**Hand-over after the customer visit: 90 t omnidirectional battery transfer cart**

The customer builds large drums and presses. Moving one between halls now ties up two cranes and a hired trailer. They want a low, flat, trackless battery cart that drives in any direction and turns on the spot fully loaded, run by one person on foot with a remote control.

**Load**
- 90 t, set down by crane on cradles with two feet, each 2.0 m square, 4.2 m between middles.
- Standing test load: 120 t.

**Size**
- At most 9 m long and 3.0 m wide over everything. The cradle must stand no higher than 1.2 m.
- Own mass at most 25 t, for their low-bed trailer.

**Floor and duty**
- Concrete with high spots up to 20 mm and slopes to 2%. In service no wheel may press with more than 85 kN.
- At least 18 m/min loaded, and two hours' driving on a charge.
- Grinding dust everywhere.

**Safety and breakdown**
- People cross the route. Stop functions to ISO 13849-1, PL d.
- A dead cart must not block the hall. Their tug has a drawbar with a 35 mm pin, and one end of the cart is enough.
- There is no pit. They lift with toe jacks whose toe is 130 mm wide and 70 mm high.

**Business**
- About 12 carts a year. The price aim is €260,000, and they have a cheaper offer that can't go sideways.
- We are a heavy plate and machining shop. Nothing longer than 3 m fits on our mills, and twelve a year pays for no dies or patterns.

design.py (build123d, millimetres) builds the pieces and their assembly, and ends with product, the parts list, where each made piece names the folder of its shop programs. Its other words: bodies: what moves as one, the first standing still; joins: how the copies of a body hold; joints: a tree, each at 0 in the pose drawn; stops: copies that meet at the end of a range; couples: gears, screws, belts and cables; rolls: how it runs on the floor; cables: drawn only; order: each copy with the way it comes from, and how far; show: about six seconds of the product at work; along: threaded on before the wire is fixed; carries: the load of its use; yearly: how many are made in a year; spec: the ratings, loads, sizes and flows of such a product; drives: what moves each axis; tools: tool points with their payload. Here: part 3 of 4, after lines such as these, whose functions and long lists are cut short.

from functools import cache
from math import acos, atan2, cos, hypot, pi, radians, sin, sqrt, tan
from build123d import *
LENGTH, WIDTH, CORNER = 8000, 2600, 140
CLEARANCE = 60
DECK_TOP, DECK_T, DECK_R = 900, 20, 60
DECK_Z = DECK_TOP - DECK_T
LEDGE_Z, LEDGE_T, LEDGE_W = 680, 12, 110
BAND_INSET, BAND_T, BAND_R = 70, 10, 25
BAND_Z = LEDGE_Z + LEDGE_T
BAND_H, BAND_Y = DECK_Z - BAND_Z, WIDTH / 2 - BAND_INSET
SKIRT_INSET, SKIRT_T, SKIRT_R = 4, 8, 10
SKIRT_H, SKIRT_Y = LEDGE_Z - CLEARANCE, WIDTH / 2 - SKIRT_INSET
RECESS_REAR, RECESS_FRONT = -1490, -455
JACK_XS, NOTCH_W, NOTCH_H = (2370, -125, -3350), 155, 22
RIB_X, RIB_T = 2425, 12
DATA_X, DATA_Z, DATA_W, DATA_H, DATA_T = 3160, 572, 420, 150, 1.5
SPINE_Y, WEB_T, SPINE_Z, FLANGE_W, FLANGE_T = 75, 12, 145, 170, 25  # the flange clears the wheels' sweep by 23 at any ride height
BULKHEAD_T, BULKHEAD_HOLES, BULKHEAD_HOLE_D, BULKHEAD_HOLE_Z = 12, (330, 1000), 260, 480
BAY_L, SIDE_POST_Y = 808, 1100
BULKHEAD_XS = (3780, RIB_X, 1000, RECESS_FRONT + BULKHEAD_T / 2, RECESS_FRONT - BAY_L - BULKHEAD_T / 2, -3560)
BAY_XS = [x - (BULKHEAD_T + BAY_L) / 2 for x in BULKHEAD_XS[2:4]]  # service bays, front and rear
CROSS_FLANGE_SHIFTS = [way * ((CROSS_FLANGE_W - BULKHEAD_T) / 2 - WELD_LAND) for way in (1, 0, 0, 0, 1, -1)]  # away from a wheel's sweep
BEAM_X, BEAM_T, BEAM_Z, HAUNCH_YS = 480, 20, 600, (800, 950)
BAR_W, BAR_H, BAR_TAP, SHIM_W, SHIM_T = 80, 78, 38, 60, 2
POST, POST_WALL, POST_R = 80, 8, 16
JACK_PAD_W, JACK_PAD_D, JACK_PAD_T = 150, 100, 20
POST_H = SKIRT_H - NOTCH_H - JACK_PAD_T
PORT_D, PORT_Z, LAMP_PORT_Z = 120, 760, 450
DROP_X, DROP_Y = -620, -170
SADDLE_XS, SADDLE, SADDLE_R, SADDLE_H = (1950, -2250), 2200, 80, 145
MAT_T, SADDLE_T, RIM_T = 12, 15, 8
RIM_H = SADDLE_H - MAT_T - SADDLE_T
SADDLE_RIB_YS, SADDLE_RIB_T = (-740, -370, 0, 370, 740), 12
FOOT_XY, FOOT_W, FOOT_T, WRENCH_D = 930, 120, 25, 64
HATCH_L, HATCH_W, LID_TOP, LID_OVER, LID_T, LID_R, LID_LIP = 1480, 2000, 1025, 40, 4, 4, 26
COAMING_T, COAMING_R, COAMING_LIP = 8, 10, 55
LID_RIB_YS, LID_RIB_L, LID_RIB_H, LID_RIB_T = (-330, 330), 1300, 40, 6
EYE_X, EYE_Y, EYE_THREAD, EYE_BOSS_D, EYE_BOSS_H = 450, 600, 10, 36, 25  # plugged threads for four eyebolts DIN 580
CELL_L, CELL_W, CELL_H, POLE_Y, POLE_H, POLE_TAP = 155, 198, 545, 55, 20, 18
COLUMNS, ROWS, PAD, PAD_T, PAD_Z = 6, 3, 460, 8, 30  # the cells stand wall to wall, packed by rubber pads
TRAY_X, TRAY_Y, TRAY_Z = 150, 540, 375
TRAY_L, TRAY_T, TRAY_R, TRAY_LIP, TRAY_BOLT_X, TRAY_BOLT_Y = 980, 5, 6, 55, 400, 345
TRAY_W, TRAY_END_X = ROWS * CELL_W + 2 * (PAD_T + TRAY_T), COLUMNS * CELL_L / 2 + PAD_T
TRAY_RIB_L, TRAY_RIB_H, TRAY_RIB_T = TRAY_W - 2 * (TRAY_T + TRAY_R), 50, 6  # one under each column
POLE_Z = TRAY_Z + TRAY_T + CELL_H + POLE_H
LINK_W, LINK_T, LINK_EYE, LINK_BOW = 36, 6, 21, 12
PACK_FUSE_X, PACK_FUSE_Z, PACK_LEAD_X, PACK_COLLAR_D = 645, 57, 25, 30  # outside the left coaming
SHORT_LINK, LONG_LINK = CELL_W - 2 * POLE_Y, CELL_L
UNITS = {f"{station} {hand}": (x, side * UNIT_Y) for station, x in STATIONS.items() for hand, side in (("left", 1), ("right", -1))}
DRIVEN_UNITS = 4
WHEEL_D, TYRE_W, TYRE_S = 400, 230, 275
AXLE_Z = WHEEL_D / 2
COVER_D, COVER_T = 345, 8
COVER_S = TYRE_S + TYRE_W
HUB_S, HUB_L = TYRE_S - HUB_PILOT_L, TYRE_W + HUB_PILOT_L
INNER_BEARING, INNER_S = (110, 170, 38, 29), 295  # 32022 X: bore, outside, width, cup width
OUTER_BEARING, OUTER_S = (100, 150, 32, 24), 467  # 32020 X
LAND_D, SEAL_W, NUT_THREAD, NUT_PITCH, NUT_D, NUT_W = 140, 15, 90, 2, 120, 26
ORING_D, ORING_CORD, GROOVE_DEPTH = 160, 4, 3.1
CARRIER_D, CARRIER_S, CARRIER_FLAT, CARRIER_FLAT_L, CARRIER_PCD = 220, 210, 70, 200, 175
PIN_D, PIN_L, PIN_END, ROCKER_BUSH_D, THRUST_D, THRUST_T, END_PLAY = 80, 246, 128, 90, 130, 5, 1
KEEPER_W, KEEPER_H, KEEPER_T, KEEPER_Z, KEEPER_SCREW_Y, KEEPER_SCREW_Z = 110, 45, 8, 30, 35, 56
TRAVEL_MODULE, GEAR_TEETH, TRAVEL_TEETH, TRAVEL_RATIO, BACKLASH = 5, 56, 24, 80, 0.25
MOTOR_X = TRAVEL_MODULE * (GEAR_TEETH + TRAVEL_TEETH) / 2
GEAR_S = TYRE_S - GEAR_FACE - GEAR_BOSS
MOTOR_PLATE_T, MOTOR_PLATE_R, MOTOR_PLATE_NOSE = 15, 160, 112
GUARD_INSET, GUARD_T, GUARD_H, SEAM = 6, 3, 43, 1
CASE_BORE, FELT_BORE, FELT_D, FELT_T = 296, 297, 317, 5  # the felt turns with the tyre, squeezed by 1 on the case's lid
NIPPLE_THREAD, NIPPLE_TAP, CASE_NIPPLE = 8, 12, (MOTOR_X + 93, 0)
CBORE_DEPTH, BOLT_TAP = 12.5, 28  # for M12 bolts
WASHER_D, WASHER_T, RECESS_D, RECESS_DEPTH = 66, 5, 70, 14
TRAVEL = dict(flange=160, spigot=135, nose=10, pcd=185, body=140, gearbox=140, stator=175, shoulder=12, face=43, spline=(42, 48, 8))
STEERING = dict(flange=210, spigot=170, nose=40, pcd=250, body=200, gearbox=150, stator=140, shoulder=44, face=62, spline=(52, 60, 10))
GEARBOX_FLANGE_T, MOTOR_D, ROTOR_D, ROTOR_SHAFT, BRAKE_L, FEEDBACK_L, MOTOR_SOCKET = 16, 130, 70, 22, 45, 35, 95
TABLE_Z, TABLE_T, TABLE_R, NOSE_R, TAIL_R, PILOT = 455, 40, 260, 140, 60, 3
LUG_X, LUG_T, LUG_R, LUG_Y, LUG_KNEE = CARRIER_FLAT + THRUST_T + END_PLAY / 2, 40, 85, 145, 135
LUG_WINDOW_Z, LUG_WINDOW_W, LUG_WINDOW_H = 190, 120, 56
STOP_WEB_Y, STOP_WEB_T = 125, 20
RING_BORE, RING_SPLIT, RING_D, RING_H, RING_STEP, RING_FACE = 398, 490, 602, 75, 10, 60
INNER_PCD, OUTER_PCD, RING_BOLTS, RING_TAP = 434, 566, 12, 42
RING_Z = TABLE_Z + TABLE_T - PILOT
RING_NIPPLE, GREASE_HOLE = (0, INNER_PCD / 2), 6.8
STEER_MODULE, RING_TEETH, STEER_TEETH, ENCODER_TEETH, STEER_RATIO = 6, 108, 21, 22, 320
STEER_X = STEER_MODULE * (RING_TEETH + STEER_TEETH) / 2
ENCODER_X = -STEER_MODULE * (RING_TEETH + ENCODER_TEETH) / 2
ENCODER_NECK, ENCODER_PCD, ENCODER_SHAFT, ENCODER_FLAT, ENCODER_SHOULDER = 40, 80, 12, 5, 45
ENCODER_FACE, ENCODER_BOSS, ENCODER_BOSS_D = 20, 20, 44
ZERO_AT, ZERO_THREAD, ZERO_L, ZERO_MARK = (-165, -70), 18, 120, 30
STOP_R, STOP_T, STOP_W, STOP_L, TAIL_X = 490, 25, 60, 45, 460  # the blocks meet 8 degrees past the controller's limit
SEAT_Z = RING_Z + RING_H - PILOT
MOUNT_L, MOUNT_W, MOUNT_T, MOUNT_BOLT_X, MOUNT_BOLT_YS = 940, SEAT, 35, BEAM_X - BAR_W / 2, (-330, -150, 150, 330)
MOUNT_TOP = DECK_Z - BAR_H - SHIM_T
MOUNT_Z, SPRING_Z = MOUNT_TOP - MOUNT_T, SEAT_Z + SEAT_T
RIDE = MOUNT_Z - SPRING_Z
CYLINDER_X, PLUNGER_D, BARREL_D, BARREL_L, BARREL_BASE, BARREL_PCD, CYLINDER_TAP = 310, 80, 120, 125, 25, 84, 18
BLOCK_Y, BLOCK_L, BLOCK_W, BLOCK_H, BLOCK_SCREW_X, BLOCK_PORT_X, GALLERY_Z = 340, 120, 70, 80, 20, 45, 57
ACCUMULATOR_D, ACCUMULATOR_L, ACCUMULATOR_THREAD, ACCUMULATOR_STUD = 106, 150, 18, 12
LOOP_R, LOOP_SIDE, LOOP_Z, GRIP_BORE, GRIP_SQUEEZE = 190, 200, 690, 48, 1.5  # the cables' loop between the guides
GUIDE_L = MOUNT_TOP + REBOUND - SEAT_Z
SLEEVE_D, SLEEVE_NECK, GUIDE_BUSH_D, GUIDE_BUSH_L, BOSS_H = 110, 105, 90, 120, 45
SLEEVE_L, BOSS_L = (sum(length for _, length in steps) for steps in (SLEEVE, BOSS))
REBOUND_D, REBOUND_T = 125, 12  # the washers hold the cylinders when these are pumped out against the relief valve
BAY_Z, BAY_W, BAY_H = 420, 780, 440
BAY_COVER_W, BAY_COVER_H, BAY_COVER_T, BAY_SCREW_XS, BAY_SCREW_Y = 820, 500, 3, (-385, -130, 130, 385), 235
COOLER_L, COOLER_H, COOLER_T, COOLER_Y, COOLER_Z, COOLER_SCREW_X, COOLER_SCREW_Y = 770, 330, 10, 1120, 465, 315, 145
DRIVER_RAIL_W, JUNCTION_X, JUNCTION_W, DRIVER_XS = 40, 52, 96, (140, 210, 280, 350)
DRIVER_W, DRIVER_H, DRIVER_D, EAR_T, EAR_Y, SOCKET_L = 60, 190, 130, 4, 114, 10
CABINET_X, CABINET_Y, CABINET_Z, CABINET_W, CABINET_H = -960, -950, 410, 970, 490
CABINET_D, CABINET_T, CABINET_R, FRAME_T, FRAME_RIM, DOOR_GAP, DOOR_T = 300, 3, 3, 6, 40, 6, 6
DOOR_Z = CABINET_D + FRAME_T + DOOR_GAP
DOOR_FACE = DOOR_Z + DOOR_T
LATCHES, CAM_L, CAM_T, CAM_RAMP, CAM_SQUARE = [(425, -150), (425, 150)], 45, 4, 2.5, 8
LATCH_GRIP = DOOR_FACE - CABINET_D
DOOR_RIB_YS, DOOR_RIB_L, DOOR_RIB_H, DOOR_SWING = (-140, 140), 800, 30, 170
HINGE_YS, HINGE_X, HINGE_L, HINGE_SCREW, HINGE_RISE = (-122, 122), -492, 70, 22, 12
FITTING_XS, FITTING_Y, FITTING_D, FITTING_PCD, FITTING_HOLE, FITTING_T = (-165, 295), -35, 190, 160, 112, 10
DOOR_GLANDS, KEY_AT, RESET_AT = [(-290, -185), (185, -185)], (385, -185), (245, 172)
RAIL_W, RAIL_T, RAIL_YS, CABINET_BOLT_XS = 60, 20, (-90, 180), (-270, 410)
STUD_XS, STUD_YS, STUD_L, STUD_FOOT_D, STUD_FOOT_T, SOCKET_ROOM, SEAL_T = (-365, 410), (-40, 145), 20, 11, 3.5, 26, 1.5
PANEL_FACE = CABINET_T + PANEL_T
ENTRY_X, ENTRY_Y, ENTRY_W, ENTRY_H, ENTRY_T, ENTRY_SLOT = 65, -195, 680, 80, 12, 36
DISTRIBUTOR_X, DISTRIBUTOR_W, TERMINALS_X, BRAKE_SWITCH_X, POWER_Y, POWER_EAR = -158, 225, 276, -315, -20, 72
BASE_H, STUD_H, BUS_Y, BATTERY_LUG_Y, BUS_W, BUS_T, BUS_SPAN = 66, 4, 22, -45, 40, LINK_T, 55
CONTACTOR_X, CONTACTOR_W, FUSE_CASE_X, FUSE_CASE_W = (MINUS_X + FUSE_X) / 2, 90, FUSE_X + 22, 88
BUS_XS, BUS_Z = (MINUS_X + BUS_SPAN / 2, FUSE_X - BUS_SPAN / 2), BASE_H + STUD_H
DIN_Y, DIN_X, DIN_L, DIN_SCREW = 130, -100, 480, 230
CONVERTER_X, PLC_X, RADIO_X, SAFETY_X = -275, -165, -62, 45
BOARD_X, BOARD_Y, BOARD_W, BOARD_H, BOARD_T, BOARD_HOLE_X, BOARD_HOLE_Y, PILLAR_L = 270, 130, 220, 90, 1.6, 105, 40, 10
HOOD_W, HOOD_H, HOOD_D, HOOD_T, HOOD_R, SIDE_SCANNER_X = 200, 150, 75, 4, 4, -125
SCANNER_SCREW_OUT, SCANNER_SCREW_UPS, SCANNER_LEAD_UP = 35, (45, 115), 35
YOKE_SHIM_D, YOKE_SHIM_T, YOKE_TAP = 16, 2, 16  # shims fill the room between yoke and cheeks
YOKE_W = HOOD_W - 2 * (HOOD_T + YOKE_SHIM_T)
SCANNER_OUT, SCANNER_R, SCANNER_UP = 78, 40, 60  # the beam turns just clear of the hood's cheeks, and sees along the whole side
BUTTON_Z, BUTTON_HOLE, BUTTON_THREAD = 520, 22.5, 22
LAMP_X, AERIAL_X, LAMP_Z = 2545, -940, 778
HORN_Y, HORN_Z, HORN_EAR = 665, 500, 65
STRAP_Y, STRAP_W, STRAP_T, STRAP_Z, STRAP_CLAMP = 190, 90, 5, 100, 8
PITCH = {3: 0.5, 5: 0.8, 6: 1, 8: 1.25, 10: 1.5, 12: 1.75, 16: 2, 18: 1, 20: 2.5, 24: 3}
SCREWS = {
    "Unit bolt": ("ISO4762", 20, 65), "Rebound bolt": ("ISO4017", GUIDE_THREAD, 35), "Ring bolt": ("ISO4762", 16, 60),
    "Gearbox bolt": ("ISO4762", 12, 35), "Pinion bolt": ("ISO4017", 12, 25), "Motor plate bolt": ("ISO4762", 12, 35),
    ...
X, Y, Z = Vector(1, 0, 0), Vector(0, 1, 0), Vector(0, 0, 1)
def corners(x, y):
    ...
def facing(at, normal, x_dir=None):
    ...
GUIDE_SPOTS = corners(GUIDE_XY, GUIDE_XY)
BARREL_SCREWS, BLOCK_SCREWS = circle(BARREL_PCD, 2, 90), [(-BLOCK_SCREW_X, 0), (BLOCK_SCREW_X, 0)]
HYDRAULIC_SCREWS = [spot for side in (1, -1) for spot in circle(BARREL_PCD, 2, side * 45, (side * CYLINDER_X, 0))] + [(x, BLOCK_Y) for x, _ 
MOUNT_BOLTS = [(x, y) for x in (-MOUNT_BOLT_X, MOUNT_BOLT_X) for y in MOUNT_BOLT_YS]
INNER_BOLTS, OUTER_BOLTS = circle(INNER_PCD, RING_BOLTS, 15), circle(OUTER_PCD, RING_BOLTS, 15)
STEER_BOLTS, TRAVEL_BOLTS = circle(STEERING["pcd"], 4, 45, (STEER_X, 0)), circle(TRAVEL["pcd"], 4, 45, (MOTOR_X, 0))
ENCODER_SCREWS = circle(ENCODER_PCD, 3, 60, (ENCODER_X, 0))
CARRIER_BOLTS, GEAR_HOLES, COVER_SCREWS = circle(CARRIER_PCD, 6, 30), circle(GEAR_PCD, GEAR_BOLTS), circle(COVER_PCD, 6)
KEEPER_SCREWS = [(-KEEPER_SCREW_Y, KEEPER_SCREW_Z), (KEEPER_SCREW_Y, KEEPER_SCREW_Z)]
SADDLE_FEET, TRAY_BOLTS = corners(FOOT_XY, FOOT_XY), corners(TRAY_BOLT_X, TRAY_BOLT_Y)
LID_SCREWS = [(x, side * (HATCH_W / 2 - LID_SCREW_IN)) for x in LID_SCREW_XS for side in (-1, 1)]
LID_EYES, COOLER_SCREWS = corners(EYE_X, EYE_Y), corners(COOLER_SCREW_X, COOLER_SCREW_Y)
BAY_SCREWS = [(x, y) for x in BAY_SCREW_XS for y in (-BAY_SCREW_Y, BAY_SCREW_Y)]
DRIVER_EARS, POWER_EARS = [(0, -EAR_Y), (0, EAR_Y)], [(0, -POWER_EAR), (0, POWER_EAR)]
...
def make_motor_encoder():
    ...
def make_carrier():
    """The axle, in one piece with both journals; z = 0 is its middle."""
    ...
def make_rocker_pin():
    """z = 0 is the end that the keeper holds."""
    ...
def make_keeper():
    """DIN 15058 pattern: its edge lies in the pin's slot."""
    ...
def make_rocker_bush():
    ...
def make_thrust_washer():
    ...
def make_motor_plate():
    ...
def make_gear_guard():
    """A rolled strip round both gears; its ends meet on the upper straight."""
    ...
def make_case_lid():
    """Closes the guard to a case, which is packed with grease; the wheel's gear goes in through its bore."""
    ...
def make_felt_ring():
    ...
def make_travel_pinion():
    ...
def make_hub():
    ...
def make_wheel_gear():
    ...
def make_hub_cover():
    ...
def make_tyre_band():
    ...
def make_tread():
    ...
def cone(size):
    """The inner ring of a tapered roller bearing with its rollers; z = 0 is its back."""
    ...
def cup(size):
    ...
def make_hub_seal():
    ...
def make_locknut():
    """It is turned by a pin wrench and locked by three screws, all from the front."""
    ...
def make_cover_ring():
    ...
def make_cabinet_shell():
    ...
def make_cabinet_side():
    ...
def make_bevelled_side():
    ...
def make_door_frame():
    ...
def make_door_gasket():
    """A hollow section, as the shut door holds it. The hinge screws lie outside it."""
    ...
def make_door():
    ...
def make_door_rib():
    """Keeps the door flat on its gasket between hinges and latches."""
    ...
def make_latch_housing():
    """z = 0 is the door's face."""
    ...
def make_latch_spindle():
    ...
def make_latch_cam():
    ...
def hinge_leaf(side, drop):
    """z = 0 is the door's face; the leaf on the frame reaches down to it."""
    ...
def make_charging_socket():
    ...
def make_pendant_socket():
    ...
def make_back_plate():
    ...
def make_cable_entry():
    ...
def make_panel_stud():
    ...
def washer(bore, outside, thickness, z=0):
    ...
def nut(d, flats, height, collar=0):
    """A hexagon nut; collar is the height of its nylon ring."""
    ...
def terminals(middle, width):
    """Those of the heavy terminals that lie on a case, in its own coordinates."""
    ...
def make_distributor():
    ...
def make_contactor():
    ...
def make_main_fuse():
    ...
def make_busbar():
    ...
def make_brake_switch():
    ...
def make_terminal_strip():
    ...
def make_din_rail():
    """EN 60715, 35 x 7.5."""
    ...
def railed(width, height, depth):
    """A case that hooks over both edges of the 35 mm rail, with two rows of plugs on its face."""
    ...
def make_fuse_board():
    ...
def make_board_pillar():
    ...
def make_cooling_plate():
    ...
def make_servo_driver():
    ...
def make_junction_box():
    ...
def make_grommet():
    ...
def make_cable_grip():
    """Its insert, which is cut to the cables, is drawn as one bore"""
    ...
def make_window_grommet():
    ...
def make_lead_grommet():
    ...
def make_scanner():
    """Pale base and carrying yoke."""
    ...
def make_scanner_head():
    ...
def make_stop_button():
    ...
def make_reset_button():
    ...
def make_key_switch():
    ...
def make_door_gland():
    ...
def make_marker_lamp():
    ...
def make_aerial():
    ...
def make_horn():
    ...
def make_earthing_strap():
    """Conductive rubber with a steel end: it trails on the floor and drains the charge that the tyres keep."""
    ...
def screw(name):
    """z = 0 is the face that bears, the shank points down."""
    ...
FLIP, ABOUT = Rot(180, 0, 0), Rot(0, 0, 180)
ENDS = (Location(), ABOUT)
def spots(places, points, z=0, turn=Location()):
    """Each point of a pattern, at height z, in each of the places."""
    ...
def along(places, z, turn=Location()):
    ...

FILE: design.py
def lengthwise(y, thickness, z=0, x=0):
    """A plate that stands along the cart with its middle at y; its own y is up."""
    return facing((x, y + thickness / 2, z), -Y, X)


def crosswise(x, thickness, side, z=0, y=0):
    """A plate that stands across the cart with its middle at x; its own x points to that side."""
    return facing((x - side * thickness / 2, y, z), side * X, side * Y)


def outward(at, normal):
    """On an upright face: z points out of it and y up."""
    return facing(at, normal, Z.cross(Vector(normal)))


units = [Pos(x, y, 0) for x, y in UNITS.values()]
sides = [unit * half * facing((0, 0, AXLE_Z), Y, X) for unit in units for half in ENDS]
driven = sides[:2 * DRIVEN_UNITS]
lugs = [unit * half * outward((LUG_X, 0, AXLE_Z), X) for unit in units for half in ENDS]
rear_lugs = lugs[1::2]
steer_motors = spots(units, [(STEER_X, 0)], TABLE_Z, ABOUT)
travel_motors = spots(driven, [(MOTOR_X, 0)], CARRIER_S)
encoders = spots(units, [(ENCODER_X, 0)], TABLE_Z)
STEER_MESH, TRAVEL_MESH, ENCODER_MESH = (Rot(0, 0, 180 / count) for count in (STEER_TEETH, TRAVEL_TEETH, ENCODER_TEETH))
pinion_ends = [place for motors, size in ((steer_motors, STEERING), (travel_motors, TRAVEL)) for place in along(motors, size["shoulder"] + size["face"] - RECESS_DEPTH)]

stands = [(x, 1 if y > 0 else -1) for x, y in UNITS.values()]
mounts = [unit * ENDS[side < 0] for unit, (_, side) in zip(units, stands)]
seats = spots(units, [(MOUNT_BOLT_X, 0), (-MOUNT_BOLT_X, 0)], MOUNT_TOP)
barrels = [mount * facing((side * CYLINDER_X, 0, MOUNT_Z), -Z, Y - side * X) for mount in mounts for side in (1, -1)]
valve_blocks = spots(mounts, [(0, BLOCK_Y)], MOUNT_Z)
walls = [crosswise(x, BULKHEAD_T, side) for x in BULKHEAD_XS for side in (1, -1)]


def in_bay(u, dx):
    """A place on the cooling plate at a unit's end of the cart: left units have its front half, right units its rear half."""
    x, side = stands[u]
    return outward((BAY_XS[x < 0] + side * dx, COOLER_Y + COOLER_T, COOLER_Z), Y)


def driver_places(u):
    """The four drivers of a unit's corner, from the cart's middle toward its end: idle steering, driven steering and two for travel."""
    x, side = stands[u]
    return [in_bay(u, dx) for dx in DRIVER_XS[::1 if x * side > 0 else -1]]


coolers = [outward((x, COOLER_Y, COOLER_Z), Y) for x in BAY_XS]
bay_covers = [outward((x, SKIRT_Y, BAY_Z), Y) for x in BAY_XS]
junctions = [in_bay(u, JUNCTION_X) for u in range(DRIVEN_UNITS)]
steer_drivers = [driver_places(u)[u < DRIVEN_UNITS] for u in range(len(UNITS))]
travel_drivers = [place for u in range(DRIVEN_UNITS) for place in driver_places(u)[2:]]

saddles = [Pos(x, 0, DECK_TOP) for x in SADDLE_XS]
trays = [Pos(TRAY_X, TRAY_Y, 0), Pos(TRAY_X, -TRAY_Y, 0) * ABOUT]
# The cells of a tray in the order that the current takes, and their poles in that order
CELLS = [((column - (COLUMNS - 1) / 2) * CELL_L, (row - (ROWS - 1) / 2) * CELL_W * (-1) ** column) for column in range(COLUMNS) for row in range(ROWS)]
POLES = [(x, y + end * POLE_Y * (-1) ** (k // ROWS)) for k, (x, y) in enumerate(CELLS) for end in (-1, 1)]
LINKS = [((a[0] + b[0]) / 2, (a[1] + b[1]) / 2) for a, b in zip(POLES[1::2], POLES[2::2])]
SHORT_LINKS, LONG_LINKS = ([spot for k, spot in enumerate(LINKS) if (k % ROWS == ROWS - 1) == long] for long in (False, True))
PADS = [outward((x, y, TRAY_Z + PAD_Z), way) for x, y, way in ((TRAY_END_X, 0, -X), *[(side * COLUMNS * CELL_L / 4, TRAY_W / 2 - TRAY_T, -Y) for side in (1, -1)])]
pack_fuse = facing((PACK_FUSE_X, HATCH_W / 2, DECK_TOP + PACK_FUSE_Z), Y, Z)
cable_lugs = spots(trays, [POLES[0], POLES[-1]], POLE_Z, Rot(0, 0, -90))

cabinet = outward((CABINET_X, CABINET_Y, CABINET_Z), -Y)
cabinet_lugs = spots([cabinet], BATTERY_LUGS, PANEL_FACE + BUS_Z, Rot(0, 0, -90))
hoods = [outward((end * (LENGTH / 2 - BAND_INSET), 0, BAND_Z), end * X) for end in (1, -1)] + [outward((SIDE_SCANNER_X, side * BAND_Y, BAND_Z), side * Y) for side in (1, -1)]
cheeks = [hood * facing((side * HOOD_W / 2, up, SCANNER_SCREW_OUT), side * X) for hood in hoods for side in (1, -1) for up in SCANNER_SCREW_UPS]
buttons = [outward((x, y, BUTTON_Z), (x / BUTTON_X, y / BUTTON_Y, 0)) for x, y in corners(BUTTON_X, BUTTON_Y)]
lamps = [outward((LAMP_X, side * BAND_Y, LAMP_Z), side * Y) for side in (1, -1)]
aerial = outward((AERIAL_X, -BAND_Y, LAMP_Z), -Y)
horn_wall = outward((BULKHEAD_XS[0] + BULKHEAD_T / 2, 0, 0), X)
STRAP_X = LENGTH / 2 - SKIRT_INSET - SKIRT_T

panel_nuts = along(buttons, -SKIRT_T, FLIP) + along([*lamps, aerial], -BAND_T, FLIP) + spots([cabinet], [KEY_AT, RESET_AT, *DOOR_GLANDS, *LATCHES], DOOR_Z, FLIP)
latches = spots([cabinet], LATCHES, DOOR_FACE)
grommets = [outward((x, side * SPINE_Y, PORT_Z), side * Y) for x, side in stands] + [Pos(DROP_X, DROP_Y, DECK_TOP)]
lead_grommets = spots(hoods, [(0, SCANNER_LEAD_UP)]) + [outward((LAMP_X, side * SPINE_Y, LAMP_PORT_Z), side * Y) for side in (1, -1)]


def put(piece, places):
    return [piece.moved(place) for place in places]


if __name__ == "__main__":
    assembly = Compound(children=[
        Pos(0, 0, DECK_Z) * make_deck(),  # Deck-1
        *put(make_spine_web(), [lengthwise(side * (SPINE_Y - WEB_T / 2), WEB_T) for side in (1, -1)]),  # Spine web
        Pos(0, 0, SPINE_Z - FLANGE_T) * make_spine_flange(),  # Spine flange-1
        *put(make_diaphragm(), walls[::2]),  # Diaphragm
        *put(make_bulkhead_flange(), [Pos(x + shift, 0, SPINE_Z - FLANGE_T) * end for x, shift in zip(BULKHEAD_XS, CROSS_FLANGE_SHIFTS) for end in ENDS]),  # Bulkhead flange
        *put(make_bulkhead(), walls[1:9] + walls[10:]),  # Bulkhead
        walls[0] * make_horn_bulkhead(),  # Horn bulkhead-1
        walls[9] * make_cabinet_bulkhead(),  # Cabinet bulkhead-1
        *put(make_side_post(), [crosswise(x - BULKHEAD_T / 2, BULKHEAD_T, side) for x, side in ((BAY_XS[0] - BAY_L / 2, 1), (RECESS_REAR, -1))]),  # Side post
        *put(make_cross_beam(), [crosswise(x + end * (BEAM_X + BEAM_T / 2), BEAM_T, side) for x, side in stands for end in (1, -1)]),  # Cross beam
        *put(make_seat_bar(), along(seats, SHIM_T)),  # Seat bar
        *put(make_seat_shim(), seats),  # Seat shim
        lengthwise(BAND_Y - BAND_T / 2, BAND_T, BAND_Z) * make_left_band(),  # Left band-1
        lengthwise(BAND_T / 2 - BAND_Y, BAND_T, BAND_Z) * make_right_band(),  # Right band-1
        *put(make_end_band(), along(ENDS, BAND_Z)),  # End band
        *put(make_side_ledge(), spots(ENDS, [(0, (WIDTH - LEDGE_W) / 2)], LEDGE_Z)),  # Side ledge
        *put(make_end_ledge(), along(ENDS, LEDGE_Z)),  # End ledge
        *put(make_band_rib(), [crosswise(RIB_X, RIB_T, side, BAND_Z, side * BAND_Y) for side in (1, -1)]),  # Band rib
        lengthwise(SKIRT_Y - SKIRT_T / 2, SKIRT_T) * make_left_skirt(),  # Left skirt-1
        lengthwise(SKIRT_T / 2 - SKIRT_Y, SKIRT_T) * make_right_front_skirt(),  # Right front skirt-1
        lengthwise(SKIRT_T / 2 - SKIRT_Y, SKIRT_T) * make_right_rear_skirt(),  # Right rear skirt-1
        Location() * make_front_skirt(),  # Front skirt-1
        ABOUT * make_rear_skirt(),  # Rear skirt-1
        *put(make_jack_post(), [Pos(x, side * (SKIRT_Y - SKIRT_T - POST / 2), LEDGE_Z - POST_H) for side in (1, -1) for x in JACK_XS]),  # Jack post
        *put(make_jack_pad(), [Pos(x, side * (SKIRT_Y - SKIRT_T - JACK_PAD_D / 2), CLEARANCE + NOTCH_H) for side in (1, -1) for x in JACK_XS]),  # Jack pad
        *put(make_cabinet_rail(), spots([cabinet], [(0, y) for y in RAIL_YS], -RAIL_T)),  # Cabinet rail
        *put(make_driver_rail(), spots(coolers, [(0, -COOLER_SCREW_Y), (0, COOLER_SCREW_Y)], -RAIL_T)),  # Driver rail
        *put(make_scanner_hood(), hoods),  # Scanner hood
        outward((DATA_X, -SKIRT_Y, DATA_Z), -Y) * make_data_plate(),  # Data plate-1

        *put(make_saddle_plate(), along(saddles, RIM_H)),  # Saddle plate
        *put(make_saddle_mat(), along(saddles, RIM_H + SADDLE_T)),  # Saddle mat
        *put(make_saddle_rim(), [saddle * end for saddle in saddles for end in ENDS]),  # Saddle rim
        *put(make_saddle_rib(), [saddle * lengthwise(y, SADDLE_RIB_T) for saddle in saddles for y in SADDLE_RIB_YS]),  # Saddle rib
        *put(make_saddle_foot(), [saddle * Pos(x, y, 0) * ENDS[y < 0] for saddle in saddles for x, y in SADDLE_FEET]),  # Saddle foot
        *put(screw("Saddle bolt"), spots(saddles, SADDLE_FEET, FOOT_T)),  # Saddle bolt

        Pos(0, -HATCH_W / 2, DECK_TOP) * make_side_coaming(),  # Side coaming-1
        ABOUT * Pos(0, -HATCH_W / 2, DECK_TOP) * make_fuse_coaming(),  # Fuse coaming-1
        *put(make_end_coaming(), [crosswise(end * (HATCH_L - COAMING_T) / 2, COAMING_T, 1, DECK_TOP) for end in (1, -1)]),  # End coaming
        Pos(0, 0, LID_TOP - LID_T) * make_hatch_lid(),  # Hatch lid-1
        *put(make_lid_rib(), [lengthwise(y, LID_RIB_T, LID_TOP - LID_T) for y in LID_RIB_YS]),  # Lid rib
        *put(make_lid_boss(), spots([Location()], LID_EYES, LID_TOP - LID_T - EYE_BOSS_H)),  # Lid boss
        *put(screw("Lid plug"), spots([Location()], LID_EYES, LID_TOP)),  # Lid plug
        *put(screw("Lid screw"), spots([Location()], LID_SCREWS, LID_TOP)),  # Lid screw
        *put(make_battery_tray(), along(trays, TRAY_Z)),  # Battery tray
        *put(make_tray_end(), [tray * end * outward((TRAY_END_X, 0, TRAY_Z + TRAY_T), X) for tray in trays for end in ENDS]),  # Tray end
        *put(make_tray_rib(), [tray * crosswise(x, TRAY_RIB_T, 1, TRAY_Z) for tray in trays for x, _ in CELLS[::ROWS]]),  # Tray rib
        *put(make_cell_pad(), [tray * end * pad for tray in trays for end in ENDS for pad in PADS]),  # Cell pad
        *put(screw("Tray bolt"), spots(trays, TRAY_BOLTS, DECK_TOP + TRAY_T)),  # Tray bolt
        *put(make_cell(), spots(trays, CELLS, TRAY_Z + TRAY_T)),  # Cell
        *put(link(SHORT_LINK), spots(trays, SHORT_LINKS, POLE_Z, Rot(0, 0, 90))),  # Short link
        *put(link(LONG_LINK), spots(trays, LONG_LINKS, POLE_Z)),  # Long link
        *put(make_cable_lug(), cable_lugs + cabinet_lugs),  # Cable lug
        *put(make_pole_bolt(), spots(trays, POLES, POLE_Z + LINK_T) + spots([cabinet], HEAVY_TERMINALS, PANEL_FACE + BUS_Z + BUS_T)),  # Pole bolt
        pack_fuse * make_pack_fuse(),  # Pack fuse-1

        *put(make_mounting_plate(), along(mounts, MOUNT_TOP, FLIP)),  # Mounting plate
        *put(screw("Unit bolt"), spots(units, MOUNT_BOLTS, MOUNT_Z, FLIP)),  # Unit bolt
        *put(make_guide_sleeve(), spots(units, GUIDE_SPOTS, MOUNT_TOP - SLEEVE_L)),  # Guide sleeve
        *put(make_guide_bush(), spots(units, GUIDE_SPOTS, MOUNT_TOP - (SLEEVE_L + GUIDE_BUSH_L) / 2)),  # Guide bush
        *put(make_cylinder_barrel(), barrels),  # Cylinder barrel
        *put(make_cylinder_plunger(), along(barrels, RIDE, FLIP)),  # Cylinder plunger
        *put(make_valve_block(), valve_blocks),  # Valve block
        *put(make_accumulator(), [block * facing((0, BLOCK_W / 2, -GALLERY_Z), Y) for block in valve_blocks]),  # Accumulator
        *put(screw("Cylinder screw"), spots(mounts, HYDRAULIC_SCREWS, MOUNT_TOP)),  # Cylinder screw
        *put(make_spring_seat(), along(units, SPRING_Z, FLIP)),  # Spring seat
        *put(make_pin_boss(), spots(units, GUIDE_SPOTS, SEAT_Z)),  # Pin boss
        *put(make_guide_pin(), spots(units, GUIDE_SPOTS, SEAT_Z)),  # Guide pin
        *put(make_rebound_washer(), spots(units, GUIDE_SPOTS, SEAT_Z + GUIDE_L)),  # Rebound washer
        *put(screw("Rebound bolt"), spots(units, GUIDE_SPOTS, SEAT_Z + GUIDE_L + REBOUND_T)),  # Rebound bolt
        *put(make_steering_stop(), [unit * Rot(0, 0, turn) * Pos(STOP_R, 0, z) for unit in units for turn, z in ((45, SEAT_Z - STOP_L), (-45, SEAT_Z - STOP_L), (180, TABLE_Z + TABLE_T))]),  # Steering stop

        *put(make_outer_ring(), along(units, RING_Z)),  # Outer ring
        *put(make_inner_ring(), along(units, RING_Z)),  # Inner ring
        *put(screw("Ring bolt"), spots(units, OUTER_BOLTS, SPRING_Z) + spots(units, INNER_BOLTS, TABLE_Z, FLIP)),  # Ring bolt
        *put(make_turntable(), along(units, TABLE_Z)),  # Turntable
        *put(make_hinge_lug(), lugs),  # Hinge lug
        *put(make_window_grommet(), spots(lugs, [(0, LUG_WINDOW_Z)], LUG_T)),  # Window grommet
        *put(make_stop_web(), [unit * half * lengthwise(STOP_WEB_Y - STOP_WEB_T / 2, STOP_WEB_T, TABLE_Z) for unit in units for half in ENDS]),  # Stop web
        *put(gearbox(STEERING), steer_motors),  # Steering gearbox
        *put(gearbox_output(STEERING), along(steer_motors, 0, STEER_MESH)),  # Steering output
        *put(stator(STEERING), along(steer_motors, -STEERING["gearbox"])),  # Steering stator
        *put(rotor(STEERING), along(steer_motors, -STEERING["gearbox"])),  # Steering rotor
        *put(make_motor_brake(), along(steer_motors, -STEERING["gearbox"] - STEERING["stator"])),  # Steering brake
        *put(make_motor_encoder(), along(steer_motors, -STEERING["gearbox"] - STEERING["stator"] - BRAKE_L)),  # Steering motor encoder
        *put(make_steering_pinion(), along(steer_motors, STEERING["shoulder"], STEER_MESH)),  # Steering pinion
        *put(make_angle_encoder(), encoders),  # Angle encoder
        *put(make_encoder_shaft(), along(encoders, 0, ENCODER_MESH * ABOUT)),  # Encoder shaft
        *put(make_encoder_pinion(), along(encoders, ENCODER_SHOULDER, ENCODER_MESH * ABOUT)),  # Encoder pinion
        *put(screw("Set screw"), along(encoders, ENCODER_SHOULDER + ENCODER_BOSS / 2, ENCODER_MESH * facing((-ENCODER_FLAT - SCREWS["Set screw"][2], 0, 0), -X))),  # Set screw
        *put(screw("Encoder screw"), spots(units, ENCODER_SCREWS, TABLE_Z - 8, FLIP)),  # Encoder screw
        *put(make_zero_switch(), spots(units, [ZERO_AT], SEAT_Z + PILOT - 4)),  # Zero switch
        *put(nut(ZERO_THREAD, 24, 4), spots(units, [ZERO_AT], TABLE_Z, FLIP)),  # Zero switch nut
        *put(make_cable_grip(), spots(mounts, [(0, -LOOP_R)], MOUNT_Z, FLIP) + along(units, RING_Z)),  # Cable grip
        *put(make_grease_nipple(), spots(units, [RING_NIPPLE], TABLE_Z, FLIP) + spots(driven, [CASE_NIPPLE], CARRIER_S, FLIP)),  # Grease nipple

        *put(make_carrier(), sides[::2]),  # Carrier
        *put(make_rocker_bush(), along(rear_lugs, -LUG_X - CARRIER_FLAT)),  # Rocker bush
        *put(make_thrust_washer(), along(lugs, -(LUG_X - CARRIER_FLAT + THRUST_T) / 2)),  # Thrust washer
        *put(make_rocker_pin(), along(rear_lugs, PIN_END - LUG_X, Rot(0, 180, 0))),  # Rocker pin
        *put(make_keeper(), along(rear_lugs, LUG_T)),  # Keeper
        *put(screw("Keeper screw"), spots(rear_lugs, KEEPER_SCREWS, LUG_T + KEEPER_T)),  # Keeper screw
        *put(make_motor_plate(), along(driven, CARRIER_S)),  # Motor plate
        *put(make_gear_guard(), along(driven, CARRIER_S + MOTOR_PLATE_T)),  # Gear guard
        *put(make_case_lid(), along(driven, CARRIER_S + MOTOR_PLATE_T + GUARD_H)),  # Case lid
        *put(screw("Motor plate bolt"), spots(driven, CARRIER_BOLTS, CARRIER_S + MOTOR_PLATE_T)),  # Motor plate bolt
        *put(gearbox(TRAVEL), travel_motors),  # Travel gearbox
        *put(gearbox_output(TRAVEL), along(travel_motors, 0, TRAVEL_MESH)),  # Travel output
        *put(stator(TRAVEL), along(travel_motors, -TRAVEL["gearbox"])),  # Travel stator
        *put(rotor(TRAVEL), along(travel_motors, -TRAVEL["gearbox"])),  # Travel rotor
        *put(make_motor_brake(), along(travel_motors, -TRAVEL["gearbox"] - TRAVEL["stator"])),  # Travel brake
        *put(make_motor_encoder(), along(travel_motors, -TRAVEL["gearbox"] - TRAVEL["stator"] - BRAKE_L)),  # Travel motor encoder
        *put(make_travel_pinion(), along(travel_motors, TRAVEL["shoulder"], TRAVEL_MESH)),  # Travel pinion
        *put(screw("Gearbox bolt"), spots(units, STEER_BOLTS, TABLE_Z - GEARBOX_FLANGE_T, FLIP)),  # Gearbox bolt
        *put(screw("Flange bolt"), spots(driven, TRAVEL_BOLTS, CARRIER_S - GEARBOX_FLANGE_T, FLIP)),  # Flange bolt
        *put(make_pinion_washer(), pinion_ends),  # Pinion washer
        *put(screw("Pinion bolt"), along(pinion_ends, WASHER_T)),  # Pinion bolt

        *put(make_hub(), along(sides, HUB_S)),  # Hub
        *put(make_tyre_band(), along(sides, TYRE_S)),  # Tyre band
        *put(make_tread(), along(sides, TYRE_S)),  # Tread
        *put(cone(INNER_BEARING), along(sides, INNER_S)),  # Inner cone
        *put(cup(INNER_BEARING), along(sides, INNER_S)),  # Inner cup
        *put(cone(OUTER_BEARING), along(sides, OUTER_S, FLIP)),  # Outer cone
        *put(cup(OUTER_BEARING), along(sides, OUTER_S, FLIP)),  # Outer cup
        *put(make_hub_seal(), along(sides, HUB_S)),  # Hub seal
        *put(make_locknut(), along(sides, OUTER_S)),  # Locknut
        *put(make_cover_ring(), along(sides, COVER_S - GROOVE_DEPTH / 2)),  # Cover ring
        *put(make_hub_cover(), along(sides, COVER_S)),  # Hub cover
        *put(screw("Cover screw"), spots(sides, COVER_SCREWS, COVER_S + COVER_T - 0.04)),  # Cover screw
        *put(make_wheel_gear(), along(driven, GEAR_S)),  # Wheel gear
        *put(screw("Gear bolt"), spots(driven, GEAR_HOLES, GEAR_S + CBORE_DEPTH, FLIP)),  # Gear bolt
        *put(make_felt_ring(), along(driven, TYRE_S - FELT_T)),  # Felt ring

        *put(make_cooling_plate(), coolers),  # Cooling plate
        *put(screw("Cooler screw"), spots(coolers, COOLER_SCREWS, COOLER_T)),  # Cooler screw
        *put(make_junction_box(), junctions),  # Junction box
        *put(make_servo_driver(), steer_drivers),  # Steering driver
        *put(make_servo_driver(), travel_drivers),  # Travel driver
        *put(screw("Driver screw"), spots(junctions + steer_drivers + travel_drivers, DRIVER_EARS, EAR_T)),  # Driver screw
        *put(make_service_cover(), bay_covers),  # Service cover
        *put(screw("Bay screw"), spots(bay_covers, BAY_SCREWS, BAY_COVER_T)),  # Bay screw
        *put(make_grommet(), grommets),  # Grommet

        cabinet * make_cabinet_shell(),  # Cabinet shell-1
        cabinet * facing((CABINET_W / 2 - CABINET_T, 0, CABINET_T), X, Y) * make_cabinet_side(),  # Cabinet side-1
        cabinet * make_bevelled_side(),  # Bevelled side-1
        cabinet * Pos(0, 0, CABINET_D) * make_door_frame(),  # Door frame-1
        cabinet * Pos(0, 0, DOOR_Z - DOOR_GAP) * make_door_gasket(),  # Door gasket-1
        cabinet * Pos(0, 0, DOOR_Z) * make_door(),  # Door-1
        *put(make_door_rib(), spots([cabinet], [(0, y) for y in DOOR_RIB_YS], DOOR_Z, Rot(90, 0, 0))),  # Door rib
        *put(make_latch_housing(), latches),  # Latch housing
        *put(make_latch_spindle(), latches),  # Latch spindle
        *put(make_latch_cam(), along(latches, -LATCH_GRIP)),  # Latch cam
        *put(screw("Latch screw"), along(latches, -LATCH_GRIP - CAM_T, FLIP)),  # Latch screw
        *put(hinge_leaf(-1, DOOR_GAP + DOOR_T), spots([cabinet], [(HINGE_X, y) for y in HINGE_YS], DOOR_FACE)),  # Frame leaf
        *put(hinge_leaf(1, 0), spots([cabinet], [(HINGE_X, y) for y in HINGE_YS], DOOR_FACE)),  # Door leaf
        *put(screw("Hinge screw"), spots([cabinet], DOOR_HINGE_SCREWS, DOOR_FACE + 10) + spots([cabinet], FRAME_HINGE_SCREWS, CABINET_D + FRAME_T + 10)),  # Hinge screw
        cabinet * Pos(FITTING_XS[0], FITTING_Y, DOOR_FACE) * make_charging_socket(),  # Charging socket-1
        cabinet * Pos(FITTING_XS[1], FITTING_Y, DOOR_FACE) * make_pendant_socket(),  # Pendant socket-1
        *put(screw("Fitting screw"), spots([cabinet], FITTING_SCREWS, DOOR_FACE + FITTING_T)),  # Fitting screw
        cabinet * Pos(*KEY_AT, DOOR_FACE) * make_key_switch(),  # Key switch-1
        cabinet * Pos(*RESET_AT, DOOR_FACE) * make_reset_button(),  # Reset button-1
        *put(make_door_gland(), spots([cabinet], DOOR_GLANDS, DOOR_FACE)),  # Door gland
        cabinet * Pos(0, ENTRY_Y, -ENTRY_T) * make_cable_entry(),  # Cable entry-1
        *put(screw("Entry screw"), spots([cabinet], ENTRY_SCREWS, -ENTRY_T, FLIP)),  # Entry screw
        *put(nut(5, 8, 4.7, 1.5), spots([cabinet], ENTRY_SCREWS, CABINET_T)),  # Entry nut
        cabinet * Pos(0, 0, CABINET_T) * make_back_plate(),  # Back plate-1
        *put(screw("Cabinet bolt"), spots([cabinet], CABINET_BOLTS, CABINET_T + SEAL_T)),  # Cabinet bolt
        *put(washer(12.4, 16, SEAL_T), spots([cabinet], CABINET_BOLTS, CABINET_T)),  # Seal ring
        *put(washer(10.2, 12.4, SEAL_T + 0.4, -0.2), spots([cabinet], CABINET_BOLTS, CABINET_T)),  # Seal lip
        *put(make_panel_stud(), spots([cabinet], STUDS, CABINET_T)),  # Panel stud
        *put(nut(8, 13, 6.8, 2.4), spots([cabinet], STUDS, PANEL_FACE)),  # Stud nut
        cabinet * Pos(DISTRIBUTOR_X, POWER_Y, PANEL_FACE) * make_distributor(),  # Distributor-1
        cabinet * Pos(CONTACTOR_X, POWER_Y, PANEL_FACE) * make_contactor(),  # Contactor-1
        cabinet * Pos(FUSE_CASE_X, POWER_Y, PANEL_FACE) * make_main_fuse(),  # Main fuse-1
        *put(make_busbar(), spots([cabinet], [(x, BUS_Y) for x in BUS_XS], PANEL_FACE + BUS_Z)),  # Busbar
        cabinet * Pos(BRAKE_SWITCH_X, POWER_Y, PANEL_FACE) * make_brake_switch(),  # Brake switch-1
        cabinet * Pos(TERMINALS_X, POWER_Y, PANEL_FACE) * make_terminal_strip(),  # Terminal strip-1
        *put(screw("Panel screw"), spots([cabinet], PANEL_SCREWS, PANEL_FACE + EAR_T) + spots([pack_fuse], POWER_EARS, EAR_T)),  # Panel screw
        cabinet * Pos(DIN_X, DIN_Y, PANEL_FACE) * make_din_rail(),  # DIN rail-1
        *put(screw("Rail screw"), spots([cabinet], RAIL_SCREWS, PANEL_FACE + 1)),  # Rail screw
        cabinet * Pos(CONVERTER_X, DIN_Y, PANEL_FACE) * railed(70, 120, 110),  # Converter-1
        cabinet * Pos(PLC_X, DIN_Y, PANEL_FACE) * railed(130, 100, 75),  # PLC-1
        cabinet * Pos(RADIO_X, DIN_Y, PANEL_FACE) * railed(55, 100, 75),  # Radio receiver-1
        cabinet * Pos(SAFETY_X, DIN_Y, PANEL_FACE) * railed(135, 100, 110),  # Safety controller-1
        *put(make_board_pillar(), spots([cabinet], PILLARS, PANEL_FACE)),  # Board pillar

        cabinet * Pos(BOARD_X, BOARD_Y, PANEL_FACE + PILLAR_L) * make_fuse_board(),  # Fuse board-1
        *put(screw("Board screw"), spots([cabinet], PILLARS, PANEL_FACE + PILLAR_L + BOARD_T)),  # Board screw

        *put(make_lead_grommet(), lead_grommets),  # Lead grommet
        *put(make_scanner(), hoods),  # Scanner
        *put(make_scanner_head(), [hood * facing((0, SCANNER_UP, SCANNER_OUT), Y) for hood in hoods]),  # Scanner head
        *put(washer(10.2, YOKE_SHIM_D, YOKE_SHIM_T), along(cheeks, -HOOD_T - YOKE_SHIM_T)),  # Scanner shim
        *put(screw("Scanner screw"), cheeks),  # Scanner screw
        *put(make_stop_button(), buttons),  # Stop button
        *put(make_marker_lamp(), lamps),  # Marker lamp
        aerial * make_aerial(),  # Aerial-1
        *put(nut(BUTTON_THREAD, 27, 6), panel_nuts),  # Panel nut
        horn_wall * Pos(HORN_Y, HORN_Z, 0) * make_horn(),  # Horn-1
        *put(screw("Horn screw"), spots([horn_wall], HORN_SCREWS, EAR_T)),  # Horn screw
        Pos(STRAP_X, STRAP_Y, 0) * make_earthing_strap(),  # Earthing strap-1
        *put(screw("Strap screw"), [facing((STRAP_X - STRAP_CLAMP, y, z), -X) for y, z in STRAP_SCREWS]),  # Strap screw
    ])


# ---------------------------------------------------------------- Pieces

ORANGE, CHASSIS, BLACK, GREY = "#e8920a paint", "#35312e paint", "#1c1c20 paint", "#d3d6d1 paint"
S355, S235, DC01 = "structural steel S355", "mild steel S235", "steel DC01"
MADE = {
    (S355, ORANGE): ["Deck", "Left band", "Right band", "End band", "Side ledge", "End ledge", "Band rib"],
    (S355, CHASSIS): ["Spine web", "Spine flange", "Diaphragm", "Bulkhead", "Bulkhead flange", "Horn bulkhead", "Cabinet bulkhead", "Side post",
                      "Cross beam", "Seat bar", "Jack post", "Jack pad", "Cabinet rail", "Driver rail"],
    (S235, ORANGE): ["Left skirt", "Right front skirt", "Right rear skirt", "Front skirt", "Rear skirt", "Scanner hood",
                     "Side coaming", "Fuse coaming", "End coaming", "Hatch lid", "Lid rib", "Lid boss", "Service cover"],
    (S355, BLACK): ["Saddle plate", "Saddle rim", "Saddle rib", "Saddle foot", "Mounting plate", "Spring seat", "Steering stop", "Turntable",
                    "Guide sleeve", "Pin boss", "Hinge lug", "Stop web", "Motor plate", "Hub"],
    (S235, BLACK): ["Battery tray", "Tray end", "Tray rib", "Gear guard", "Case lid"],
    (S235, "#9d998e paint"): ["Hub cover"],
    (S355, "zinc steel"): ["Rebound washer"],
    (S235, "zinc steel"): ["Pinion washer", "Keeper"],
    (DC01, GREY): ["Cabinet shell", "Cabinet side", "Bevelled side"],
    (S235, GREY): ["Door frame", "Door", "Door rib"],
    ("steel C45", BLACK): ["Carrier"],
    ("alloy steel 42CrMo4", "steel"): ["Guide pin", "Rocker pin"],
    ("case-hardening steel 16MnCr5", "steel"): ["Wheel gear", "Travel pinion", "Steering pinion"],
    ("acetal (POM)", "white plastic"): ["Encoder pinion"],
    ("aluminium 5052-H32", "aluminium"): ["Cooling plate", "Back plate"],
    ("aluminium 5052-H32", "#ece6e2 paint"): ["Data plate"],
    ("copper", BLACK): ["Busbar"],
    ("stainless steel 304", "stainless steel"): ["Seat shim"],
    ("rubber EPDM", "black rubber"): ["Saddle mat", "Cell pad"],
    ("felt", "grey felt"): ["Felt ring"],
    ("FR4", "green plastic"): ["Fuse board"],
}


def bought(name, finish, material, grams, threads=None):
    return {"bought": name, "finish": finish, "material": material, "grams": grams, **({"threads": threads} if threads else {})}


def thread(d, start, end, male=False, pitch=None):
    return {"male": male, "d": d, "pitch": pitch or PITCH[d], "from": list(start), "to": list(end)}


def terminal_threads(middle, width):
    return [thread(10, (x, y, BUS_Z), (x, y, BUS_Z - POLE_TAP)) for x, y in terminals(middle, width)]


def gearmotor(kind, name, size, grams):
    """The six parts of one bought gearmotor."""
    end = size["shoulder"] + size["face"] - RECESS_DEPTH - 0.5
    looks = {"gearbox": "#d8381c paint", "output": "steel", "stator": BLACK, "rotor": "steel", "brake": "dark grey paint", "motor encoder": "black plastic"}
    return {f"{kind} {part}": bought(name, finish, "steel", weight, [thread(12, (0, 0, end), (0, 0, end - 28))] if part == "output" else None)
            for (part, finish), weight in zip(looks.items(), grams)}


SLEWING_RING = "crossed-roller slewing ring bearing 398 x 660 x 75, sealed, 108 teeth of module 6, 60 wide, 42CrMo4, flanks and roots induction hardened to 55 HRC"
TYRE = "polyurethane press-on tyre 400 x 230 x 285, 93 Shore A"
INNER, OUTER = "tapered roller bearing 32022 X", "tapered roller bearing 32020 X"
ENCODER, HINGE = "absolute multi-turn safety encoder PL d, 24 V, CANopen Safety, on a bearing flange", "stainless cabinet hinge 70 mm, 180 degrees"
SCANNER = "safety laser scanner PL d, 24 V 4 W, 190 degrees, switched protective fields to 5.5 m, with yoke"
GEARMOTOR = "servo motor 72 V {} kW 3000 rpm with planetary gearbox {}:1 ({} Nm, output on tapered rollers for {} kN radial), 24 V brake with hand release, and safety encoder PL d"
DRIVER = "sealed IP65 servo driver 72 V, {} A, {} A peak, with safe torque off, safe speed and direction PL d over CANopen Safety, brake output and brake release input"
CYLINDER = "low-height single-acting hydraulic plunger cylinder 80 x 60, 250 bar, with wiper, hardened foot and hose-burst valve"
CONNECTOR = "flexible insulated cell connector 150 mm2, M10, {} between centres"
LATCH, BONDED_SEAL = "sealed quarter-turn cabinet latch IP65", "bonded seal M10"
STEM = [thread(BUTTON_THREAD, (0, 0, 0), (0, 0, -24), True, 1.5)]

pieces = {name: {"folder": name.lower().replace(" ", "_"), "material": material, "finish": finish} for (material, finish), names in MADE.items() for name in names}
pieces |= {name: {"bought": f"{standard} M{d}x{length}"} for name, (standard, d, length) in SCREWS.items()}
for name in ("Lid screw", "Lid plug", "Bay screw", "Hinge screw", "Fitting screw", "Scanner screw"):
    pieces[name] |= {"material": "stainless steel", "finish": "stainless steel"}
pieces |= gearmotor("Travel", GEARMOTOR.format(3, TRAVEL_RATIO, 800, 25), TRAVEL, (10500, 8500, 9500, 3800, 2400, 300))
pieces |= gearmotor("Steering", GEARMOTOR.format(2, STEER_RATIO, 1800, 60), STEERING, (21000, 18000, 7000, 2800, 2400, 300))
pieces |= {
    "Outer ring": bought(SLEWING_RING, "steel", "steel", 59000, [thread(16, (x, y, RING_H), (x, y, RING_H - RING_TAP)) for x, y in OUTER_BOLTS]),
    "Inner ring": bought(SLEWING_RING, "steel", "steel", 33000, [thread(16, (x, y, 0), (x, y, RING_TAP)) for x, y in INNER_BOLTS]),
    "Cylinder barrel": bought(CYLINDER, BLACK, "steel", 7000, [thread(10, (x, y, 0), (x, y, CYLINDER_TAP)) for x, y in BARREL_SCREWS]),
    "Cylinder plunger": bought(CYLINDER, "chrome", "steel", 4200),
    "Valve block": bought("accumulator safety block 250 bar with shut-off and relief valves, hose unions and a filling coupling", "zinc steel", "steel", 5200,
                          [thread(10, (x, y, 0), (x, y, -CYLINDER_TAP)) for x, y in BLOCK_SCREWS]
                          + [thread(ACCUMULATOR_THREAD, (0, BLOCK_W / 2, -GALLERY_Z), (0, BLOCK_W / 2 - ACCUMULATOR_STUD - 3, -GALLERY_Z), pitch=1.5)]),
    "Accumulator": bought("diaphragm accumulator 0.5 l, 250 bar, M18 x 1.5, charged with nitrogen to 100 bar", BLACK, "steel", 2000,
                          [thread(ACCUMULATOR_THREAD, (0, 0, 0), (0, 0, -ACCUMULATOR_STUD), True, 1.5)]),
    "Guide bush": bought("graphite-plugged bronze bush 80 x 90 x 120", "bronze", "phosphor bronze", 1290),
    "Rocker bush": bought("graphite-plugged bronze bush 80 x 90 x 140", "bronze", "phosphor bronze", 1500),
    "Thrust washer": bought("graphite-plugged bronze thrust washer 80 x 130 x 5", "bronze", "phosphor bronze", 310),
    "Tyre band": bought(TYRE, "blackened steel", "steel", 30000),
    "Tread": bought(TYRE, "#8f5f42 plastic", "polyurethane", 12900),
    "Inner cone": bought(INNER, "steel", "steel", 2150), "Inner cup": bought(INNER, "steel", "steel", 900),
    "Outer cone": bought(OUTER, "steel", "steel", 1350), "Outer cup": bought(OUTER, "steel", "steel", 550),
    "Hub seal": bought("radial shaft seal DIN 3760 A 140 x 170 x 15", "black rubber", "rubber NBR", 140),
    "Locknut": bought("precision locknut M90 x 2, 120 x 26, with face holes and three axial locking screws", "steel", "steel", 980, [thread(NUT_THREAD, (0, 0, 0), (0, 0, NUT_W), pitch=NUT_PITCH)]),
    "Cover ring": {"bought": f"ORING {ORING_D}x{ORING_CORD}"},
    "Angle encoder": bought(ENCODER, "aluminium", "aluminium", 650), "Encoder shaft": bought(ENCODER, "steel", "steel", 160),
    "Zero switch": bought("inductive proximity sensor M18 x 1, 24 V, 8 mm range", "nickel", "brass", 110, [thread(ZERO_THREAD, (0, 0, 0), (0, 0, -ZERO_L), True)]),
    "Cell": bought("sealed gel traction cell 8 PzV, 2 V 800 Ah", "#4f9a3a plastic", "PP", 50000, [thread(10, (0, y, CELL_H + POLE_H), (0, y, CELL_H + POLE_H - POLE_TAP)) for y in (-POLE_Y, POLE_Y)]),
    "Short link": bought(CONNECTOR.format(SHORT_LINK), "black plastic", "copper", 190),
    "Long link": bought(CONNECTOR.format(LONG_LINK), "black plastic", "copper", 290),
    "Cable lug": bought("crimp lug 150 mm2, M10, in an insulating boot", "black plastic", "copper", 110),
    "Pole bolt": bought("insulated pole screw M10 x 20", "black plastic", "steel", 35, [thread(10, (0, 0, 0), (0, 0, -20), True)]),
    "Pack fuse": bought("sealed IP67 pull-out service disconnect with a fuse of 80 V 800 A", "#e06a10 plastic", "PA6-GF30 V0", 1100),
    "Zero switch nut": bought("sensor locknut M18 x 1", "nickel", "brass", 8, [thread(ZERO_THREAD, (0, 0, 0), (0, 0, 4))]),
    "Grease nipple": bought("grease nipple DIN 71412 A M8", "zinc steel", "steel", 5, [thread(NIPPLE_THREAD, (0, 0, 0), (0, 0, -5.5), True)]),
    "Junction box": bought("junction box IP65 with four 63 A fuses, and CAN inputs and outputs", "light grey plastic", "PC", 1500),
    "Steering driver": bought(DRIVER.format(40, 80), "aluminium", "aluminium", 1800),
    "Travel driver": bought(DRIVER.format(60, 120), "aluminium", "aluminium", 1900),
    "Grommet": bought("push-in cable grommet for a 120 mm hole", "black rubber", "rubber EPDM", 50),
    "Cable grip": bought("split strain-relief grommet for a 120 mm hole and four cables", "black rubber", "rubber EPDM", 220),
    "Window grommet": bought("push-in oval cable grommet 120 x 56", "black rubber", "rubber EPDM", 45),
    "Lead grommet": bought("push-in cable grommet for a 22.5 mm hole and an 8 mm lead", "black rubber", "rubber EPDM", 5),
    "Door gasket": bought("self-adhesive hollow door seal 12 x 8, EPDM sponge, 60 N a metre at 2 mm of squeeze", "black rubber", "foam", 50),
    "Latch housing": bought(LATCH, GREY, "zinc", 30, [thread(BUTTON_THREAD, (0, 0, 0), (0, 0, 1 - LATCH_GRIP), True, 1.5)]),
    "Latch spindle": bought(LATCH, GREY, "zinc", 24, [thread(6, (0, 0, 0.5 - LATCH_GRIP - CAM_T), (0, 0, 14 - LATCH_GRIP - CAM_T))]),
    "Latch cam": bought("ramped cam 45 mm for a quarter-turn latch", "zinc steel", "steel", 25),
    "Seal ring": bought(BONDED_SEAL, "zinc steel", "steel", 1), "Seal lip": bought(BONDED_SEAL, "black rubber", "rubber NBR", 0.1),
    "Panel stud": bought("weld stud ISO 13918 PD M8 x 20", "steel", "steel", 8, [thread(8, (0, 0, STUD_FOOT_T), (0, 0, STUD_L), True)]),
    "Stud nut": {"bought": "ISO7040 M8"}, "Entry nut": {"bought": "ISO7040 M5"},
    "Frame leaf": bought(HINGE, GREY, "stainless steel", 300), "Door leaf": bought(HINGE, GREY, "stainless steel", 180),
    "Charging socket": bought("flanged IP65 charging socket 80 V 160 A with gasket, cap and pilot contact", GREY, "aluminium", 2400),
    "Pendant socket": bought("flanged IP65 socket for the hand pendant, with two 24 V 25 A pins for an outside supply, gasket and cap", GREY, "aluminium", 2200),
    "Key switch": bought("sealed IP65 key switch 22 mm, off - radio - pendant, 80 V 10 A", "black plastic", "PA6", 80, STEM),
    "Reset button": bought("sealed IP65 push button 22 mm, 24 V, one make contact", "grey plastic", "PA6", 40, STEM),
    "Door gland": bought("cable gland M22 x 1.5", "nickel", "brass", 40, [thread(BUTTON_THREAD, (0, 0, 0), (0, 0, -14), True, 1.5)]),
    "Cable entry": bought("cable entry strip IP65 with gasket and 20 gripping grommets", "black plastic", "PA6", 630),
    "Distributor": bought("distribution block 80 V 630 A with four 125 A fuses and a negative bar", "dark grey plastic", "PA6-GF30 V0", 3000, terminal_threads(DISTRIBUTOR_X, DISTRIBUTOR_W)),
    "Contactor": bought("DC contactor 80 V 600 A with precharge and mirror contact, coil 24 V 12 W", "black plastic", "PA6-GF30 V0", 2600, terminal_threads(CONTACTOR_X, CONTACTOR_W)),
    "Main fuse": bought("fuse switch-disconnector 80 V 500 A, with a 125 A charge fuse and a 10 A control fuse", "white plastic", "PA6-GF30 V0", 1500, terminal_threads(FUSE_CASE_X, FUSE_CASE_W)),
    "Brake switch": bought("enclosed cam switch 24 V 32 A, three positions, with a two-channel signal contact", "grey plastic", "PC", 450),
    "Terminal strip": bought("strip of 14 keyed plug-in terminal blocks", "grey plastic", "PA6", 700),
    "DIN rail": bought("DIN rail 35 x 7.5 x 480", "zinc steel", "steel", 160),
    "Converter": bought("DC converter 72 V to 24 V 480 W with DIN rail clip", "aluminium", "aluminium", 1300),
    "PLC": bought("PLC 24 V 12 W, CANopen master, with DIN rail clip", "dark grey plastic", "PC-ABS", 480),
    "Radio receiver": bought("radio remote receiver 24 V 3 W with stop relay and DIN rail clip", "#d8381c plastic", "PC-ABS", 260),
    "Safety controller": bought("safety controller PL e, 24 V 8 W, 20 safe inputs, 12 safe outputs, CANopen Safety and safe motion monitoring, with DIN rail clip", "yellow plastic", "PC-ABS", 700),
    "Board pillar": bought("hexagon spacer M3 x 10, male and female", "brass", "brass", 2, [thread(3, (0, 0, 0), (0, 0, -5), True), thread(3, (0, 0, PILLAR_L), (0, 0, PILLAR_L - 7))]),
    "Scanner": bought(SCANNER, "#dcd6c8 paint", "aluminium", 1100, [thread(10, (side * YOKE_W / 2, up, SCANNER_SCREW_OUT), (side * (YOKE_W / 2 - YOKE_TAP), up, SCANNER_SCREW_OUT)) for side in (-1, 1) for up in SCANNER_SCREW_UPS]),
    "Scanner shim": bought("pack of shim rings DIN 988 10 x 16, made up to about 2 at fitting", "stainless steel", "stainless steel", 2),
    "Scanner head": bought(SCANNER, "black plastic", "PC", 200),
    "Stop button": bought("emergency stop button 22 mm for walls to 10 mm, two break contacts, 24 V 3 A", "#c0281e plastic", "PA6", 70, STEM),
    "Marker lamp": bought("LED marker lamp 24 V 2 W", "white plastic", "PC", 90, STEM),
    "Aerial": bought("stub aerial 433 MHz", "#6a5a48 plastic", "ABS", 60, STEM),
    "Panel nut": bought("panel nut M22 x 1.5", "nickel", "brass", 12, [thread(BUTTON_THREAD, (0, 0, 0), (0, 0, 6), pitch=1.5)]),
    "Horn": bought("warning horn 24 V 15 W, 85 dB", "black plastic", "ABS", 600),
    "Earthing strap": bought("antistatic earthing strap 90 x 5 with a steel end", "white plastic", "rubber", 170),
}


# ---------------------------------------------------------------- Bodies, joints, joins and order

def copy(name, k=0):
    return f"{name}-{k + 1}"


def copies(name, count, k=0, skip=0):
    """The k-th set of so many copies, after the first skip."""
    return [copy(name, skip + k * count + n) for n in range(count)]


def each(k, *names):
    return [copy(name, k) for name in names]


def step(names, way=None, travel=120):
    names = [names] if isinstance(names, str) else list(names)
    return {"put": names} if way is None else {"put": names, "from": list(way), "travel": travel}


def group(name, *steps):
    order.append({"group": name, "steps": list(steps)})
    return "@" + name


def join(kind, names, *others):
    joins.extend([name, other, kind] for name in ([names] if isinstance(names, str) else names) for other in others)


def hinge(name, on, at, axis, members, **more):
    """A body and the hinge that it turns on; both take the same name."""
    bodies[name] = members
    joints.append({"name": name, "type": "hinge", "on": on, "moves": name, "at": list(at), "axis": list(axis), **more})


def motor_parts(kind, k):
    return each(k, *[f"{kind} {part}" for part in ("gearbox", "stator", "brake", "motor encoder", "output", "rotor")])


def geared(name, kind, k, end, on, joint, place, axis, wheel, teeth_ratio, box_ratio, motor_torque, efficiency, limit):
    """A gearmotor's pinion and rotor, and the drive that they give to a joint; its driver allows limit times the rated current."""
    hinge(f"{name} pinion", on, place.position, axis, each(k, f"{kind} pinion", f"{kind} output") + each(end, "Pinion washer", "Pinion bolt"))
    hinge(f"{name} rotor", on, place.position, axis, each(k, f"{kind} rotor"))
    couples.append({"follows": f"{name} pinion", "drive": joint, "ratio": teeth_ratio, "between": [copy(f"{kind} pinion", k), wheel]})
    couples.append({"follows": f"{name} rotor", "drive": f"{name} pinion", "ratio": box_ratio, "between": each(k, f"{kind} rotor", f"{kind} output"), "unit": True})
    ratio = abs(teeth_ratio) * box_ratio
    rated = round(motor_torque * ratio * efficiency, -2)
    drives.append({"joint": joint, "by": each(k, f"{kind} stator", f"{kind} rotor"), "rated": rated, "peak": limit * rated, "speed": round(3000 * 6 / ratio, 1), "brake": True})


bodies, joints, joins, stops, couples, drives, order, wheels = {"frame": ["Deck-1"]}, [], [], [], [], [], [], []
COUNT = len(UNITS)

# The frame is welded lying on its deck.
bulkheads = ["Horn bulkhead-1", *copies("Bulkhead", 8), "Cabinet bulkhead-1", *copies("Bulkhead", 2, skip=8)]
coamings = ["Side coaming-1", "Fuse coaming-1"]
diaphragms, cross_flanges = copies("Diaphragm", len(BULKHEAD_XS)), copies("Bulkhead flange", len(bulkheads))
join("weld", copies("Spine web", 2), "Deck-1", "Spine flange-1")
join("weld", diaphragms, "Deck-1", *copies("Spine web", 2))
join("weld", cross_flanges, "Spine flange-1")
joins += [[flange, bulkhead, "weld"] for flange, bulkhead in zip(cross_flanges, bulkheads)]
join("weld", copies("Seat bar", 2 * COUNT) + copies("Cross beam", 2 * COUNT) + bulkheads + copies("End band", 2) + ["Left band-1", "Right band-1"], "Deck-1")
for k, band in enumerate(("Left band-1", "Right band-1")):
    beams = [name for u in range(k, COUNT, 2) for name in copies("Cross beam", 2, u)]
    join("weld", beams + bulkheads[k::2], copy("Spine web", k))
    join("weld", beams + bulkheads[k::2] + [copy("Side ledge", k), copy("Band rib", k), copy("Scanner hood", 2 + k)], band)
    join("weld", copies("Jack post", 3, k) + [copy("Side post", k)], copy("Side ledge", k))
    join("weld", each(k, "End ledge", "Scanner hood"), copy("End band", k))
    join("weld", ("Front skirt-1", "Rear skirt-1")[k], copy("End ledge", k))
joins += [[copy("Seat bar", k), copy("Cross beam", k), "weld"] for k in range(2 * COUNT)] + [[*each(k, "Jack pad", "Jack post"), "weld"] for k in range(6)]
join("weld", "Left skirt-1", "Side ledge-1", "Front skirt-1", "Rear skirt-1", *bulkheads[::2], "Side post-1", *copies("Jack post", 3))
join("weld", "Right front skirt-1", "Side ledge-2", "Front skirt-1", *bulkheads[1:8:2], "Jack post-4", "Jack post-5")
join("weld", "Right rear skirt-1", "Side ledge-2", "Rear skirt-1", bulkheads[11], "Side post-2", "Jack post-6")
